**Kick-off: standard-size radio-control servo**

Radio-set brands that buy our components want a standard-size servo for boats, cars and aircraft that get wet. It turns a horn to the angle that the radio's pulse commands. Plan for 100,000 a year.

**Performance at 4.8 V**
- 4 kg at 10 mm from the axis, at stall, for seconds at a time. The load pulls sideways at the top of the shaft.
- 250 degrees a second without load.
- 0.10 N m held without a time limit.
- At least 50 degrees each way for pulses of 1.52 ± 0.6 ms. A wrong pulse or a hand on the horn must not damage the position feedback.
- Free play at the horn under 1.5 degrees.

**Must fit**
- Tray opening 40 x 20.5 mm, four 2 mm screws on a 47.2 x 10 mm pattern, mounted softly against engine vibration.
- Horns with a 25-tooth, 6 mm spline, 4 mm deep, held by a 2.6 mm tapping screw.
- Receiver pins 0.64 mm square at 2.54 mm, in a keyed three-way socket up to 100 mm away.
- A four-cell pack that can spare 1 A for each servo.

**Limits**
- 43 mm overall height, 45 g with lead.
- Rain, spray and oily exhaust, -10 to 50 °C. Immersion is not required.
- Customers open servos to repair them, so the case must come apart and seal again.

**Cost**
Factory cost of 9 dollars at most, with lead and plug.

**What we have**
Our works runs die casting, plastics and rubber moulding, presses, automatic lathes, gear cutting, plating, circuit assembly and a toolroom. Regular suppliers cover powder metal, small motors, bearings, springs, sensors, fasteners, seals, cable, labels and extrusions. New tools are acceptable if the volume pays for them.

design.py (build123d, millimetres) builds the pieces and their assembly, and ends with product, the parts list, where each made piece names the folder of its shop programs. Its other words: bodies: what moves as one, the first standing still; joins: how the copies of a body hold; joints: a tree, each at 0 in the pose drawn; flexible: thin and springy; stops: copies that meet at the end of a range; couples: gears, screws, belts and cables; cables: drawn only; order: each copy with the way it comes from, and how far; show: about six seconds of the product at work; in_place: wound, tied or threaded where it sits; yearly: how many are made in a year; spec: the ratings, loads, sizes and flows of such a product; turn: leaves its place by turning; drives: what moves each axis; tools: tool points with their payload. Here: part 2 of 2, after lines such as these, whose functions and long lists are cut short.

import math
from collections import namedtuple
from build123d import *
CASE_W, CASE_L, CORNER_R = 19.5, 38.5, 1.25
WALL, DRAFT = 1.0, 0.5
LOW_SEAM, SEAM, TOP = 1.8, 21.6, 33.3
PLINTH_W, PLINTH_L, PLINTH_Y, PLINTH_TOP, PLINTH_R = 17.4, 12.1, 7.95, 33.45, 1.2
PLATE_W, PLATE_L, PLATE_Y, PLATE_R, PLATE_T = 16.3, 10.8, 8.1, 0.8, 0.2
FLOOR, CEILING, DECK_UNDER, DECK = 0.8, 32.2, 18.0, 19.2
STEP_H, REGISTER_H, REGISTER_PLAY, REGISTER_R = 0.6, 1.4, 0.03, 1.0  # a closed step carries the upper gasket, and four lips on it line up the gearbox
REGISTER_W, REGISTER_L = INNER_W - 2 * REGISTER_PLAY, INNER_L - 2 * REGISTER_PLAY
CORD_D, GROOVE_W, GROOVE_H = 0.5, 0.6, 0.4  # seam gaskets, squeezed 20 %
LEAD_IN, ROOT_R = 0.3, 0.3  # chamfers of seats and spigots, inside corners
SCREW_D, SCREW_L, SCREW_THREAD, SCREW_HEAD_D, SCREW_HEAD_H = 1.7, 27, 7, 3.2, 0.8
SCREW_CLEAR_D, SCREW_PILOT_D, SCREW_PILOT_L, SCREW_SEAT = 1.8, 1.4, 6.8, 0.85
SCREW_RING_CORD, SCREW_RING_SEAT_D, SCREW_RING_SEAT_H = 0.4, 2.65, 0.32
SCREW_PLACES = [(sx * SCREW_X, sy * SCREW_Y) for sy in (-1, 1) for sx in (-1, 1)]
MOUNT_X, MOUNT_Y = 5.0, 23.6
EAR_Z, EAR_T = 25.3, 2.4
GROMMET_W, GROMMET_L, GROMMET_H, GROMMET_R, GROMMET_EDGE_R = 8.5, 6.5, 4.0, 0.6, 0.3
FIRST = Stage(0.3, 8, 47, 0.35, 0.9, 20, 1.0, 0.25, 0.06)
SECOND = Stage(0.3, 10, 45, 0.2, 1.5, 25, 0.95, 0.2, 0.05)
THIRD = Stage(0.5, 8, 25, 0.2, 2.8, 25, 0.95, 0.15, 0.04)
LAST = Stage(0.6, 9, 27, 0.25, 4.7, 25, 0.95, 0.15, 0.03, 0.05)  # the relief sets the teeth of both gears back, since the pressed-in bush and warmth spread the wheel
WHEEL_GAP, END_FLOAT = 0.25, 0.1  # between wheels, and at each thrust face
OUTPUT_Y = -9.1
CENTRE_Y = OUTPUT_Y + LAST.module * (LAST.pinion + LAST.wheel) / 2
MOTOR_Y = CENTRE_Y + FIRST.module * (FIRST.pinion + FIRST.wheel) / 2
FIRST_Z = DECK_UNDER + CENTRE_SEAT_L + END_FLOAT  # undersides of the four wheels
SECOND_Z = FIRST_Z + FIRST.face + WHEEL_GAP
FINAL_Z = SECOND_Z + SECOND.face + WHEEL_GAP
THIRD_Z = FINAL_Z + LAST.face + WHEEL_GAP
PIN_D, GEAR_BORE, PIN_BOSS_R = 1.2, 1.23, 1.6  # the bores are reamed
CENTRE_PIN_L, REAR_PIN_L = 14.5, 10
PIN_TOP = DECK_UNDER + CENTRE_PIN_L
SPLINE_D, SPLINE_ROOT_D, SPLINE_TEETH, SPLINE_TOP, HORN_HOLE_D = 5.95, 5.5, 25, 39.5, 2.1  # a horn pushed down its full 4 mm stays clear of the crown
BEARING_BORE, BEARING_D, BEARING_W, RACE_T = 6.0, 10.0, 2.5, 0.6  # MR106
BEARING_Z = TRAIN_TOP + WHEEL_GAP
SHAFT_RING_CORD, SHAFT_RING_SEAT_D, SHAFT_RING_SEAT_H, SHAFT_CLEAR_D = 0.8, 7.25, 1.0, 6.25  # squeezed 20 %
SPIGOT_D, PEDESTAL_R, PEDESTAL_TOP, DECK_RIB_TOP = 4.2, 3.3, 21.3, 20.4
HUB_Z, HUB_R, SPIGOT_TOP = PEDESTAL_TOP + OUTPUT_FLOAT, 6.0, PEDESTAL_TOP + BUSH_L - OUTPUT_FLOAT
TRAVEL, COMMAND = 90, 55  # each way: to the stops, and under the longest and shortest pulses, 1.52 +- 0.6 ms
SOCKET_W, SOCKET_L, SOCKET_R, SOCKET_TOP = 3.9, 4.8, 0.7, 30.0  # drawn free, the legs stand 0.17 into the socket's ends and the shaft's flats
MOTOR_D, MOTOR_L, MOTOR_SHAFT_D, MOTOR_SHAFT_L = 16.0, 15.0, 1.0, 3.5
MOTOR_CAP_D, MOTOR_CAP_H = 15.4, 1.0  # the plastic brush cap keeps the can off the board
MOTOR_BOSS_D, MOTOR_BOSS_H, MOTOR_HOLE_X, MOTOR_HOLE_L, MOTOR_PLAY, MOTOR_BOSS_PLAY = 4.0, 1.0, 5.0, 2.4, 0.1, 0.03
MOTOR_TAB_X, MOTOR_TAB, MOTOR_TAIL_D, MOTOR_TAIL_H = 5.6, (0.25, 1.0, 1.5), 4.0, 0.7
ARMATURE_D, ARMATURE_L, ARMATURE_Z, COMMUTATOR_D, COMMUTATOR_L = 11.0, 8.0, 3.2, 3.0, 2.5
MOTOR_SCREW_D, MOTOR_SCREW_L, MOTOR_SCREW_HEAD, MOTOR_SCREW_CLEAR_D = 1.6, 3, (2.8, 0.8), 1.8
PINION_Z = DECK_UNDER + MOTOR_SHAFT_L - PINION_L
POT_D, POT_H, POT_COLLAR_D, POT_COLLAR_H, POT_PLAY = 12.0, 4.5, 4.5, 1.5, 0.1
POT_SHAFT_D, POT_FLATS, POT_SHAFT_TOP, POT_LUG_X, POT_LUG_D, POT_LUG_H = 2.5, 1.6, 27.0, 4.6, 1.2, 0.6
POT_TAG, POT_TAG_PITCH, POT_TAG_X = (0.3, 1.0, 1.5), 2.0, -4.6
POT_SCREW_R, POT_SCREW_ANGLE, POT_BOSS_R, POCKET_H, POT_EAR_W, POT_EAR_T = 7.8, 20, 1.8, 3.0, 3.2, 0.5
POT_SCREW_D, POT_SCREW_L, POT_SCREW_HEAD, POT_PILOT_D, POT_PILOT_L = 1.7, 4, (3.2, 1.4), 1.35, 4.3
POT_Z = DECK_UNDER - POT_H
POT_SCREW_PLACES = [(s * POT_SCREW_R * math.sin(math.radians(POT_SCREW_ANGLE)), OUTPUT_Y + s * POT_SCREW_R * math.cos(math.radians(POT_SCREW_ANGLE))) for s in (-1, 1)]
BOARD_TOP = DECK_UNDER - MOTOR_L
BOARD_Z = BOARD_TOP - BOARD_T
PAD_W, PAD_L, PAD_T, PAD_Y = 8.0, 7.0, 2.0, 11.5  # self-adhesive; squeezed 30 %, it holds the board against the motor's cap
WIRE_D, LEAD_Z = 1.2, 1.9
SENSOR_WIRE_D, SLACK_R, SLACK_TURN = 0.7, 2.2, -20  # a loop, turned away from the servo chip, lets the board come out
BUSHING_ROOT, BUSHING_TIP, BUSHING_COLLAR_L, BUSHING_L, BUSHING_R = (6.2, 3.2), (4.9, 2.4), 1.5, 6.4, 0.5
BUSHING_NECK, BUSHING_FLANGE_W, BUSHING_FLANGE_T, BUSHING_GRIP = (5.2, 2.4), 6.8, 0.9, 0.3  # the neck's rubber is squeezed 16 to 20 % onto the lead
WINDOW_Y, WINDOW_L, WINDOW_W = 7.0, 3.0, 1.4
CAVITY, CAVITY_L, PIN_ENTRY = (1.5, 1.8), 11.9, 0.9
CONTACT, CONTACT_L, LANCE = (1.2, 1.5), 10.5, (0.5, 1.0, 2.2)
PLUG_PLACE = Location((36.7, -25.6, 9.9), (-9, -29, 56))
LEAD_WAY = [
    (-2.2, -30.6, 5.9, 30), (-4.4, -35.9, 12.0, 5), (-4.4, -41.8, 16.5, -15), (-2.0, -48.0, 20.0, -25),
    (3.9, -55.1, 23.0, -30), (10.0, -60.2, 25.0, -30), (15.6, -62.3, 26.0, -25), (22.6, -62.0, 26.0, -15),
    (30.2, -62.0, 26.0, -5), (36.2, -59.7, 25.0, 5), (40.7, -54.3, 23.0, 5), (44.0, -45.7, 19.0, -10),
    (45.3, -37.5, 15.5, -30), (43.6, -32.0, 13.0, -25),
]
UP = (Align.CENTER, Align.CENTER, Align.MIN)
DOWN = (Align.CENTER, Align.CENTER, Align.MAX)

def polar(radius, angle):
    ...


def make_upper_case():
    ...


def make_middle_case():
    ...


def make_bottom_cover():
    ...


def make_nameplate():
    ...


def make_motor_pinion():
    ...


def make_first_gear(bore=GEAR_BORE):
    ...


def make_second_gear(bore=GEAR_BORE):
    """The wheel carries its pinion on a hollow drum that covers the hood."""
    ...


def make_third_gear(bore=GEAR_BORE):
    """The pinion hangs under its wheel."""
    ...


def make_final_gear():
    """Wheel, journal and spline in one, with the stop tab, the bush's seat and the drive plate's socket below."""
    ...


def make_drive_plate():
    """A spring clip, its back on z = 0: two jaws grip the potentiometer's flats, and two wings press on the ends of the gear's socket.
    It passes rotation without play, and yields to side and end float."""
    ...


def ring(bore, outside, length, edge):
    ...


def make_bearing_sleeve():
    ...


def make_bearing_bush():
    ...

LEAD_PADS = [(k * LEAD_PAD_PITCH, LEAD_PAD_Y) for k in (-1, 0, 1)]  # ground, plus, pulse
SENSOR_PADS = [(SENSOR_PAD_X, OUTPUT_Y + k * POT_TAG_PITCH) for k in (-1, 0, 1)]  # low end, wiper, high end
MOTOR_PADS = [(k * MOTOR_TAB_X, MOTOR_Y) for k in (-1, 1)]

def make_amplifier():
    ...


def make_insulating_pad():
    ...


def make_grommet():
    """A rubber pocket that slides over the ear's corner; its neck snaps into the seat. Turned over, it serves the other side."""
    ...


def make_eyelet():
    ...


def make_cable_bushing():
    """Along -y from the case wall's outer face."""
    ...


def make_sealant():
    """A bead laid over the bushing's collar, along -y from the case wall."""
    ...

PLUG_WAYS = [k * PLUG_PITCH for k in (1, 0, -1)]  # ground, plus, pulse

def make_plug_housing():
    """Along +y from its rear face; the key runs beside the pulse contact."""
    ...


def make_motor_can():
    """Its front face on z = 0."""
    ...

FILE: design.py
def make_motor_cap():
    """The insulating brush cap, its rear face on z = 0; it carries the rear bearing and the two tabs."""
    with BuildPart() as cap:
        Cylinder(MOTOR_CAP_D / 2, MOTOR_CAP_H, align=UP)
        Cylinder(MOTOR_TAIL_D / 2, MOTOR_TAIL_H, align=DOWN)
        chamfer(cap.edges().group_by(Axis.Z)[0], LEAD_IN)
        Cylinder(MOTOR_SHAFT_D / 2 + 0.02, MOTOR_CAP_H, align=UP, mode=Mode.SUBTRACT)
        with GridLocations(2 * MOTOR_TAB_X, 0, 2, 1):
            add(make_motor_tab(), mode=Mode.SUBTRACT)
    return cap.part


def make_motor_tab():
    """It leaves the brush cap at z = 0."""
    thickness, width, length = MOTOR_TAB
    with BuildPart() as tab:
        with Locations((0, 0, -length)):
            Box(thickness, width, length + MOTOR_CAP_H / 2, align=UP)
    return tab.part


def make_motor_rotor():
    """Shaft, three-pole armature and commutator."""
    with BuildPart() as shaft:
        with BuildSketch(Plane.XY.offset(-ARMATURE_Z)):
            Circle(ARMATURE_D / 2)
            with PolarLocations(ARMATURE_D / 2, 3):
                SlotOverall(ARMATURE_D / 2, ARMATURE_D / 8, mode=Mode.SUBTRACT)
        extrude(amount=-ARMATURE_L)
        with Locations((0, 0, -ARMATURE_Z - ARMATURE_L)):
            Cylinder(COMMUTATOR_D / 2, COMMUTATOR_L, align=DOWN)
        with Locations((0, 0, MOTOR_SHAFT_L)):
            Cylinder(MOTOR_SHAFT_D / 2, MOTOR_SHAFT_L + MOTOR_L - END_FLOAT, align=DOWN)
        chamfer(shaft.edges().group_by(Axis.Z)[-1], 0.1)
    return shaft.part


def make_pot_body():
    """Its front face on z = 0, with a collar and a locating lug; two ears and three solder tags behind."""
    with BuildPart() as pot:
        Cylinder(POT_D / 2, POT_H, align=DOWN)
        Cylinder(POT_COLLAR_D / 2, POT_COLLAR_H, align=UP)
        chamfer(pot.edges().group_by(Axis.Z)[-1] + pot.faces().filter_by(Plane.XY).sort_by(Axis.Z)[1].outer_wire().edges(), LEAD_IN)
        with Locations((POT_LUG_X, 0)):
            Cylinder(POT_LUG_D / 2, POT_LUG_H, align=UP)
        with BuildSketch(Plane.XY.offset(-POT_H)):
            SlotCenterToCenter(2 * POT_SCREW_R, POT_EAR_W, rotation=90 - POT_SCREW_ANGLE)
            with PolarLocations(POT_SCREW_R, 2, 90 - POT_SCREW_ANGLE):
                Circle(POT_SCREW_D / 2 + POT_PLAY, mode=Mode.SUBTRACT)
        extrude(amount=POT_EAR_T)
        with Locations((POT_TAG_X, 0, -POT_H)), GridLocations(0, POT_TAG_PITCH, 1, 3):
            Box(*POT_TAG, align=DOWN)
        with Locations((0, 0, POT_COLLAR_H)):
            Cylinder(POT_SHAFT_D / 2 + 0.02, POT_H + POT_COLLAR_H - WALL, align=DOWN, mode=Mode.SUBTRACT)
    return pot.part


def make_pot_shaft():
    top, shoulder = POT_SHAFT_TOP - DECK_UNDER, SPIGOT_TOP - DECK_UNDER
    with BuildPart() as shaft:
        with Locations((0, 0, top)):
            Cylinder(POT_SHAFT_D / 2, top + POT_H - WALL - END_FLOAT, align=DOWN)
        chamfer(shaft.edges().group_by(Axis.Z)[-1], LEAD_IN)
        with Locations((0, 0, shoulder)), GridLocations(POT_FLATS + POT_SHAFT_D, 0, 2, 1):
            Box(POT_SHAFT_D, POT_SHAFT_D, top - shoulder, align=UP, mode=Mode.SUBTRACT)
    return shaft.part


def make_outer_race():
    """With the balls and cage."""
    return ring(BEARING_BORE + 2 * RACE_T + 0.1, BEARING_D, BEARING_W, 0.1)


def make_inner_race():
    return ring(BEARING_BORE, BEARING_BORE + 2 * RACE_T, BEARING_W, 0.1)


def dowel(length):
    with BuildPart() as pin:
        Cylinder(PIN_D / 2, length, align=DOWN)
        chamfer(pin.edges().filter_by(GeomType.CIRCLE), PIN_D / 10)
    return pin.part


def make_centre_pin():
    return dowel(CENTRE_PIN_L)


def make_rear_pin():
    return dowel(REAR_PIN_L)


def pan_screw(diameter, length, head_d, head_h):
    """The head bears on z = 0 and has a cross recess."""
    with BuildPart() as screw:
        Cylinder(head_d / 2, head_h, align=UP)
        fillet(screw.edges().group_by(Axis.Z)[-1], 0.45 * head_h)
        Cylinder(diameter / 2, length, align=DOWN)
        chamfer(screw.edges().group_by(Axis.Z)[0], diameter / 8)
        with BuildSketch(Plane.XY.offset(head_h)):
            Rectangle(head_d / 2, diameter / 4)
            Rectangle(diameter / 4, head_d / 2)
        extrude(amount=-0.6 * head_h, mode=Mode.SUBTRACT)
    return screw.part


def make_case_screw():
    return pan_screw(SCREW_D, SCREW_L, SCREW_HEAD_D, SCREW_HEAD_H)


def make_motor_screw():
    return pan_screw(MOTOR_SCREW_D, MOTOR_SCREW_L, *MOTOR_SCREW_HEAD)


def make_pot_screw():
    return pan_screw(POT_SCREW_D, POT_SCREW_L, *POT_SCREW_HEAD)


def o_ring(bore, cord):
    with BuildPart() as seal:
        Torus((bore + cord) / 2, cord / 2)
    return seal.part


def make_shaft_ring():
    return o_ring(BEARING_BORE, SHAFT_RING_CORD)


def make_screw_ring():
    return o_ring(SCREW_D, SCREW_RING_CORD)


def gasket(width, length):
    """Round cord whose middle follows a rounded rectangle of this size."""
    with BuildPart() as cord:
        with BuildSketch(mode=Mode.PRIVATE) as way:
            RectangleRounded(width, length, REGISTER_R + CORD_D / 2)
        with BuildSketch(Plane.XZ):
            with Locations((width / 2, 0)):
                Circle(CORD_D / 2)
        sweep(path=way.wire())
    return cord.part


def make_upper_gasket():
    """An O-ring, stretched 3 % round the register's step, which holds it while the case closes."""
    return gasket(REGISTER_W + CORD_D, REGISTER_L + CORD_D)


def make_lower_gasket():
    """A bead, dispensed and cured in the cover's groove; the bushing's neck presses on its two ends."""
    with BuildPart() as bead:
        add(gasket(CASE_W - 2 * WALL + GROOVE_W, CASE_L - 2 * WALL + GROOVE_W))
        with Locations((0, -CASE_L / 2)):
            Box(BUSHING_NECK[0], 4 * WALL, WALL, mode=Mode.SUBTRACT)
    return bead.part


def make_plug_contact():
    """Along +y from its crimp: a socket box with a lance that springs into the housing's window; folded from 0.2 strip, drawn solid."""
    height, width, length = LANCE
    catch = WINDOW_Y - WINDOW_L / 2 + END_FLOAT - (CAVITY_L - CONTACT_L - END_FLOAT)
    with BuildPart() as contact:
        Box(CONTACT[0], CONTACT_L, CONTACT[1], align=(Align.CENTER, Align.MIN, Align.CENTER))
        with BuildSketch():
            Polygon((-CONTACT[0] / 2, catch), (-CONTACT[0] / 2, catch + length), (-CONTACT[0] / 2 - height, catch), align=None)
        extrude(amount=width / 2, both=True)
        with Locations((0, CONTACT_L, 0)):
            Box(0.7, CONTACT_L / 2, 0.7, align=(Align.CENTER, Align.MAX, Align.CENTER), mode=Mode.SUBTRACT)
    return contact.part


# ---- Places of the copies and ways of the wires

CONTACT_Y = CAVITY_L - CONTACT_L - END_FLOAT
MOUNT_PLACES = [(sx * MOUNT_X, sy * MOUNT_Y) for sy in (-1, 1) for sx in (-1, 1)]
FLIP = (180, 0, 0)


def grommet_place(x, y):
    return Location((x, y, EAR_Z), (0, 0, 0 if y > 0 else 180)) * Rot(0, 0 if x * y > 0 else 180, 0)


def lead_wire(way):
    """One of the three bonded wires, 0 to 2, from its pad under the board to its contact."""
    side = way - 1
    under = BOARD_Z - WIRE_D / 2
    out = (0, -1, 0)
    points = [((*LEAD_PADS[way], under), out), ((side * WIRE_D, -CASE_L / 2 + WALL + BUSHING_FLANGE_T, LEAD_Z), out), ((side * WIRE_D, -CASE_L / 2 - BUSHING_L, LEAD_Z), out)]
    spine = [Vector(0, -CASE_L / 2 - BUSHING_L, LEAD_Z), *(Vector(row[:3]) for row in LEAD_WAY), PLUG_PLACE.position]
    for before, here, after, row in zip(spine, spine[1:], spine[2:], LEAD_WAY):
        ahead = (after - before).normalized()
        upright = (Vector(0, 0, 1) - ahead * ahead.Z).normalized()
        across = upright * math.cos(math.radians(row[3])) + ahead.cross(upright) * math.sin(math.radians(row[3]))
        points.append((here - across * side * WIRE_D, ahead))
    plug = Plane(PLUG_PLACE)
    points += [(plug.from_local_coords((0, y, PLUG_WAYS[way])), plug.y_dir) for y in (0, CONTACT_Y)]
    return [["case", list(point), list(heading)] for point, heading in points]


def sensor_wire(way):
    """One of the three wires, 0 to 2, from its tag through a slack loop to its pad."""
    pad, down = Vector(*SENSOR_PADS[way], BOARD_TOP), Vector(0, 0, -1)
    tag, out = Vector(POT_TAG_X, pad.Y, POT_Z - POT_TAG[2]), Vector(polar(1, math.radians(SLACK_TURN)))
    loop = [(tag + (out * reach + down * drop) * SLACK_R, heading) for reach, drop, heading in ((0, 0, down), (1, 1, out), (2, 2, down), (1, 3, -out))]
    return [["case", list(point), list(heading)] for point, heading in (*loop, (pad, down))]


if __name__ == "__main__":
    grommet, eyelet, contact = make_grommet(), make_eyelet(), make_plug_contact()
    motor_tab = make_motor_tab()
    case_screw, screw_ring, motor_screw, pot_screw = make_case_screw(), make_screw_ring(), make_motor_screw(), make_pot_screw()
    assembly = Compound(children=[
        Location() * make_middle_case(),  # Middle case-1
        Location() * make_upper_case(),  # Upper case-1
        Location() * make_bottom_cover(),  # Bottom cover-1
        Location((0, PLATE_Y, PLINTH_TOP - PLATE_T)) * make_nameplate(),  # Nameplate-1
        Location((0, MOTOR_Y, DECK_UNDER)) * make_motor_can(),  # Motor can-1
        Location((0, MOTOR_Y, BOARD_TOP)) * make_motor_cap(),  # Motor cap-1
        *[Location((x, y, BOARD_TOP)) * motor_tab for x, y in MOTOR_PADS],  # Motor tab
        Location((0, MOTOR_Y, DECK_UNDER)) * make_motor_rotor(),  # Motor rotor-1
        Location((0, MOTOR_Y, PINION_Z)) * make_motor_pinion(),  # Motor pinion-1
        *[Location((x, MOTOR_Y, DECK)) * motor_screw for x in (-MOTOR_HOLE_X, MOTOR_HOLE_X)],  # Motor screw
        Location((0, CENTRE_Y, PIN_TOP)) * make_centre_pin(),  # Centre pin-1
        Location((0, MOTOR_Y, PIN_TOP)) * make_rear_pin(),  # Rear pin-1
        Location((0, CENTRE_Y, FIRST_Z)) * make_first_gear(),  # First gear-1
        Location((0, MOTOR_Y, SECOND_Z)) * make_second_gear(),  # Second gear-1
        Location((0, CENTRE_Y, FINAL_Z)) * make_third_gear(),  # Third gear-1
        Location((0, OUTPUT_Y, HUB_Z)) * make_final_gear(),  # Final gear-1
        Location((0, OUTPUT_Y, PEDESTAL_TOP)) * make_bearing_sleeve(),  # Bearing sleeve-1
        Location((0, OUTPUT_Y, HUB_Z)) * make_bearing_bush(),  # Bearing bush-1
        Location((0, OUTPUT_Y, BEARING_Z)) * make_outer_race(),  # Outer race-1
        Location((0, OUTPUT_Y, BEARING_Z)) * make_inner_race(),  # Inner race-1
        Location((0, OUTPUT_Y, BEARING_Z + BEARING_W + SHAFT_RING_SEAT_H / 2)) * make_shaft_ring(),  # Shaft ring-1
        Location((0, OUTPUT_Y, SOCKET_TOP)) * make_drive_plate(),  # Drive plate-1
        Location((0, OUTPUT_Y, DECK_UNDER)) * make_pot_body(),  # Potentiometer body-1
        Location((0, OUTPUT_Y, DECK_UNDER)) * make_pot_shaft(),  # Potentiometer shaft-1
        *[Location((x, y, POT_Z), FLIP) * pot_screw for x, y in POT_SCREW_PLACES],  # Potentiometer screw
        Location((0, 0, BOARD_Z)) * make_amplifier(),  # Amplifier-1
        Location((0, PAD_Y, FLOOR)) * make_insulating_pad(),  # Insulating pad-1
        Location((0, 0, SEAM + GROOVE_H / 2)) * make_upper_gasket(),  # Upper gasket-1
        Location((0, 0, LOW_SEAM - GROOVE_H / 2)) * make_lower_gasket(),  # Lower gasket-1
        *[Location((x, y, SCREW_SEAT), FLIP) * case_screw for x, y in SCREW_PLACES],  # Case screw
        *[Location((x, y, SCREW_SEAT + SCREW_RING_SEAT_H / 2)) * screw_ring for x, y in SCREW_PLACES],  # Screw ring
        *[grommet_place(x, y) * grommet for x, y in MOUNT_PLACES],  # Grommet
        *[Location((x, y, EAR_Z - GROMMET_H / 2)) * eyelet for x, y in MOUNT_PLACES],  # Eyelet
        Location((0, -CASE_L / 2, LEAD_Z)) * make_cable_bushing(),  # Cable bushing-1
        Location((0, -CASE_L / 2, LEAD_Z)) * make_sealant(),  # Sealant-1
        PLUG_PLACE * make_plug_housing(),  # Plug housing-1
        *[PLUG_PLACE * Pos(0, CONTACT_Y, z) * contact for z in PLUG_WAYS],  # Plug contact
    ])


def copies(name, count):
    return [f"{name}-{k + 1}" for k in range(count)]


def hinge(name, moves, y, z):
    return {"name": name, "type": "hinge", "on": "case", "moves": moves, "at": [0, y, z], "axis": [0, 0, 1]}


def put(names, way, travel):
    return {"put": names, "from": list(way), "travel": travel}


ABOVE, BELOW = (0, 0, 1), (0, 0, -1)
MOTOR = "3-pole brushed DC motor 16 x 15, 4.8 V, 10700 rpm, 2.6 mN m and 0.7 A at stall"
POT = "servo potentiometer 12 mm, 5 kOhm linear, 220 deg"
BALL_BEARING = "ball bearing MR106 6 x 10 x 2.5"
STALL_TORQUE, LASTING_TORQUE, SPEED, HORN_R = 0.40, 0.13, 250, 10

product = {
    "name": "Radio-control servo",
    "yearly": 100000,
    "pieces": {
        "Upper case": {"folder": "upper_case", "material": "PA6-GF30", "finish": "#26272b plastic"},
        "Middle case": {"folder": "middle_case", "material": "PA6-GF30", "finish": "#26272b plastic"},
        "Bottom cover": {"folder": "bottom_cover", "material": "PA6-GF30", "finish": "#26272b plastic"},
        "Nameplate": {"folder": "nameplate", "material": "PET", "finish": "#141416 plastic"},
        "Motor pinion": {"folder": "motor_pinion", "material": "brass C360", "finish": "brass"},
        "First gear": {"folder": "first_gear", "material": "acetal (POM)", "finish": "#f0eee2 plastic"},
        "Second gear": {"folder": "second_gear", "material": "acetal (POM)", "finish": "#f0eee2 plastic"},
        "Third gear": {"folder": "third_gear", "material": "acetal (POM)", "finish": "#f0eee2 plastic"},
        "Final gear": {"folder": "final_gear", "material": "acetal (POM)", "finish": "#f0eee2 plastic"},
        "Drive plate": {"folder": "drive_plate", "material": "phosphor bronze", "finish": "bronze", "flexible": True},
        "Bearing sleeve": {"folder": "bearing_sleeve", "material": "sintered steel", "finish": "steel"},
        "Bearing bush": {"folder": "bearing_bush", "material": "sintered bronze", "finish": "bronze"},
        "Amplifier": {"folder": "amplifier", "material": "FR4", "finish": "green plastic"},
        "Insulating pad": {"folder": "insulating_pad", "material": "foam", "finish": "grey foam"},
        "Grommet": {"folder": "grommet", "material": "rubber NBR", "finish": "black rubber"},
        "Eyelet": {"folder": "eyelet", "material": "brass C260", "finish": "brass"},
        "Cable bushing": {"folder": "cable_bushing", "material": "rubber NBR", "finish": "black rubber"},
        "Plug housing": {"folder": "plug_housing", "material": "PA6", "finish": "black plastic"},
        "Motor can": {"bought": MOTOR, "material": "steel", "finish": "zinc steel", "grams": 9.7,
                      "threads": [{"male": False, "d": MOTOR_SCREW_D, "pitch": 0.35, "from": [x, 0, 0], "to": [x, 0, -MOTOR_HOLE_L]} for x in (-MOTOR_HOLE_X, MOTOR_HOLE_X)]},
        "Motor cap": {"bought": MOTOR, "material": "PBT-GF30", "finish": "black plastic", "grams": 0.28},
        "Motor tab": {"bought": MOTOR, "material": "brass", "finish": "brass", "grams": 0.004},
        "Motor rotor": {"bought": MOTOR, "material": "steel", "finish": "steel", "grams": 3.5},
        "Potentiometer body": {"bought": POT, "material": "steel", "finish": "zinc steel", "grams": 1.9},
        "Potentiometer shaft": {"bought": POT, "material": "brass", "finish": "brass", "grams": 0.4},
        "Outer race": {"bought": BALL_BEARING, "material": "bearing steel 100Cr6", "finish": "steel", "grams": 0.35},
        "Inner race": {"bought": BALL_BEARING, "material": "bearing steel 100Cr6", "finish": "steel", "grams": 0.2},
        "Centre pin": {"bought": "hardened and ground straight pin 1.2 x 14.5", "material": "bearing steel 100Cr6", "finish": "steel", "grams": 0.13},
        "Rear pin": {"bought": "hardened and ground straight pin 1.2 x 10", "material": "bearing steel 100Cr6", "finish": "steel", "grams": 0.09},
        "Motor screw": {"bought": "precision pan head screw M1.6 x 3, JCIS 10-70 type 3, with locking patch", "material": "steel", "finish": "nickel", "grams": 0.07,
                        "threads": [{"male": True, "d": MOTOR_SCREW_D, "pitch": 0.35, "from": [0, 0, 0], "to": [0, 0, -MOTOR_SCREW_L]}]},
        "Potentiometer screw": {"bought": "TAPPING 1.7x4"},
        "Case screw": {"bought": "low pan head thread-forming screw 1.7 x 27, nickel plated", "material": "steel", "finish": "nickel", "grams": 0.52,
                       "threads": [{"male": True, "d": SCREW_D, "pitch": -0.6, "from": [0, 0, SCREW_THREAD - SCREW_L], "to": [0, 0, -SCREW_L]}]},
        "Shaft ring": {"bought": "ORING 6x0.8", "material": "rubber NBR"},
        "Screw ring": {"bought": "ORING 1.7x0.4", "material": "rubber NBR"},
        "Upper gasket": {"bought": "O-ring 32.5 x 0.5 NBR", "material": "rubber NBR", "finish": "black rubber", "grams": 0.03},
        "Lower gasket": {"bought": "cured-in-place polyurethane gasket, dispensed bead 0.5", "material": "TPU", "finish": "black rubber", "grams": 0.03},
        "Sealant": {"bought": "chloroprene sealant, dispensed bead", "material": "rubber CR", "finish": "#cfa57e plastic", "grams": 0.03},
        "Plug contact": {"bought": "crimp socket contact 2.54 mm, gold plated, 3 A", "material": "phosphor bronze", "finish": "brass", "grams": 0.06, "flexible": True},
    },
    "bodies": {
        "case": ["Middle case-1"],
        "output": ["Final gear-1", "Bearing bush-1", "Inner race-1", "Drive plate-1", "Potentiometer shaft-1"],
        "third gear": ["Third gear-1"],
        "second gear": ["Second gear-1"],
        "first gear": ["First gear-1"],
        "rotor": ["Motor rotor-1", "Motor pinion-1"],
    },
    "joins": [
        ["Motor pinion-1", "Motor rotor-1", "press"],
        ["Bearing sleeve-1", "Middle case-1", "press"],
        ["Bearing bush-1", "Final gear-1", "press"],
        ["Centre pin-1", "Middle case-1", "press"],
        ["Rear pin-1", "Middle case-1", "press"],
        ["Outer race-1", "Upper case-1", "press"],
        ["Drive plate-1", "Potentiometer shaft-1", "clamp"],
        *[["Amplifier-1", name, "solder"] for name in copies("Motor tab", 2)],
        ["Lower gasket-1", "Bottom cover-1", "glue"],
        ["Insulating pad-1", "Bottom cover-1", "glue"],
        ["Nameplate-1", "Upper case-1", "glue"],
        ["Sealant-1", "Middle case-1", "glue"],
        ["Sealant-1", "Cable bushing-1", "glue"],
        *[[name, "Upper case-1", "snap"] for name in copies("Grommet", 4)],  # the rubber neck squeezes through the seat's mouth
        *[[inner, outer, "press"] for inner, outer in zip(copies("Eyelet", 4), copies("Grommet", 4))],
        *[[name, "Plug housing-1", "snap"] for name in copies("Plug contact", 3)],
    ],
    "joints": [
        {**hinge("output", "output", OUTPUT_Y, BEARING_Z), "range": [-TRAVEL, TRAVEL]},  # stop to stop; no pulse of a radio comes within 35 degrees of a stop
        hinge("third gear", "third gear", CENTRE_Y, THIRD_Z),
        hinge("second gear", "second gear", MOTOR_Y, THIRD_Z),
        hinge("first gear", "first gear", CENTRE_Y, FIRST_Z),
        hinge("rotor", "rotor", MOTOR_Y, DECK_UNDER),
    ],
    "stops": [{"joint": "output", "at": end, "between": ["Final gear-1", "Middle case-1"]} for end in (-TRAVEL, TRAVEL)],
    "couples": [
        {"follows": "third gear", "drive": "output", "ratio": -LAST.wheel / LAST.pinion, "between": ["Third gear-1", "Final gear-1"]},
        {"follows": "second gear", "drive": "third gear", "ratio": -THIRD.wheel / THIRD.pinion, "between": ["Second gear-1", "Third gear-1"]},
        {"follows": "first gear", "drive": "second gear", "ratio": -SECOND.wheel / SECOND.pinion, "between": ["First gear-1", "Second gear-1"]},
        {"follows": "rotor", "drive": "first gear", "ratio": -FIRST.wheel / FIRST.pinion, "between": ["Motor pinion-1", "First gear-1"]},
    ],
    # 2.6 mN m x 248 x 0.64 for the gears, less 0.012 for the shaft ring = 0.40 N m; 10700 rpm, less 3 % for that ring, / 248 = 250 deg/s unloaded.
    # The stall torque is for seconds at a time. A third of it can be held for good: 0.24 A and 0.4 W in the motor.
    "drives": [{"joint": "output", "by": ["Motor can-1", "Motor rotor-1"], "rated": LASTING_TORQUE, "peak": STALL_TORQUE, "speed": SPEED, "brake": False}],
    "tools": [{"on": "Final gear-1", "at": [0, OUTPUT_Y - HORN_R, SPLINE_TOP], "payload_kg": 4.0}],
    # Supply rail: 4.8 V, 1 A from the receiver's four cells, through the plug (3 A) and the red and black wires (26 AWG) to J1.
    # Reference rail: 2.5 V, 0.4 mA from the servo chip U1 (M51660L), through J2 to the potentiometer.
    # Motor, 0.7 A at stall: bridge Q1 to Q4 (4 A), switched by U1, the low sides through Q5 and Q6; its tabs are soldered into the board's underside at M1.
    # Current limit, 0.93 A: current-sensing comparator U2, at most 0.5 mV off, reads 0.02 ohm in the bridge's ground line and opens the low sides for a moment.
    # Potentiometer: three wires to J2, the wiper to U1's position input. Command: white wire, J1, U1's pulse input. Trimmer RV1 sets neutral.
    "cables": [
        *[{"d": WIRE_D, "finish": colour, "through": lead_wire(way)} for way, colour in enumerate(("black plastic", "#b3202a plastic", "#e8dfc4 plastic"))],
        *[{"d": SENSOR_WIRE_D, "finish": colour, "through": sensor_wire(way)} for way, colour in enumerate(("green plastic", "yellow plastic", "red plastic"))],
    ],
    "order": [
        {"put": ["Middle case-1"]},
        put(["Bearing sleeve-1"], ABOVE, 6),
        {"group": "motor", "steps": [{"put": ["Motor can-1", "Motor cap-1", *copies("Motor tab", 2), "Motor rotor-1"]}, put(["Motor pinion-1"], ABOVE, 4)]},
        put(["@motor"], BELOW, 22),
        put(copies("Motor screw", 2), ABOVE, 16),
        put(["Potentiometer body-1", "Potentiometer shaft-1"], BELOW, 26),
        put(copies("Potentiometer screw", 2), BELOW, 18),
        # Board and bushing come in together, with the lead threaded and all six wires soldered
        put(["Amplifier-1"], BELOW, 5),
        put(["Cable bushing-1"], BELOW, 5),
        # Teeth, pins and shaft ring are greased as they go in
        {"put": ["First gear-1"], "turn": {"at": [0, MOTOR_Y - 1.1, FIRST_Z + FIRST.face], "axis": [1, 0, 0], "angle": -22}, "path": [[0, -2.1, 0.8], [0, 0, 12]]},
        put(["Centre pin-1", "Rear pin-1"], ABOVE, 10),
        put(["Second gear-1"], ABOVE, 12),
        {"group": "output", "steps": [{"put": ["Final gear-1"]}, put(["Bearing bush-1"], BELOW, 6), put(["Drive plate-1"], BELOW, 11)]},
        put(["@output"], ABOVE, 12),
        put(["Third gear-1"], ABOVE, 17),
        put(["Upper gasket-1"], ABOVE, 18),
        {"group": "top", "steps": [{"put": ["Upper case-1"]}, put(["Shaft ring-1"], BELOW, 14), put(["Outer race-1", "Inner race-1"], BELOW, 13)]},
        put(["@top"], ABOVE, 19),
        # With the cover still off, RV1 is turned until a pulse of 1.52 ms puts the output at mid travel
        {"group": "cover", "steps": [{"put": ["Bottom cover-1"]}, {"put": ["Lower gasket-1"], "in_place": "poured"}, put(["Insulating pad-1"], ABOVE, 3)]},
        put(["@cover"], BELOW, 5),
        put(copies("Screw ring", 4), BELOW, 3),
        put(copies("Case screw", 4), BELOW, 29),
        put(["Nameplate-1"], ABOVE, 7),
        put(copies("Grommet", 4)[:2], (0, -1, 0), 8),
        put(copies("Grommet", 4)[2:], (0, 1, 0), 8),
        put(copies("Eyelet", 4), BELOW, 5),
        {"put": ["Sealant-1"], "in_place": "poured"},
        put(["Plug housing-1"], ABOVE, 10),
        put(copies("Plug contact", 3), -Plane(PLUG_PLACE).y_dir, 13),
    ],
    "show": [
        {"move": {"output": 45}, "seconds": 0.8},
        {"move": {"output": -45}, "seconds": 1.2},
        {"move": {"output": COMMAND}, "seconds": 1.4},
        {"move": {"output": -COMMAND}, "seconds": 1.6},
        {"move": {"output": 0}, "seconds": 1.0},
    ],
    "spec": {
        "grams": 39.7, "volts": 4.8, "watts": 3.4,
        "loads": [{"joint": "output", "newton_metres": STALL_TORQUE}, {"on": "Final gear-1", "newtons": 39, "way": [1, 0, 0], "at": [0, OUTPUT_Y, SPLINE_TOP]}],
    },
}
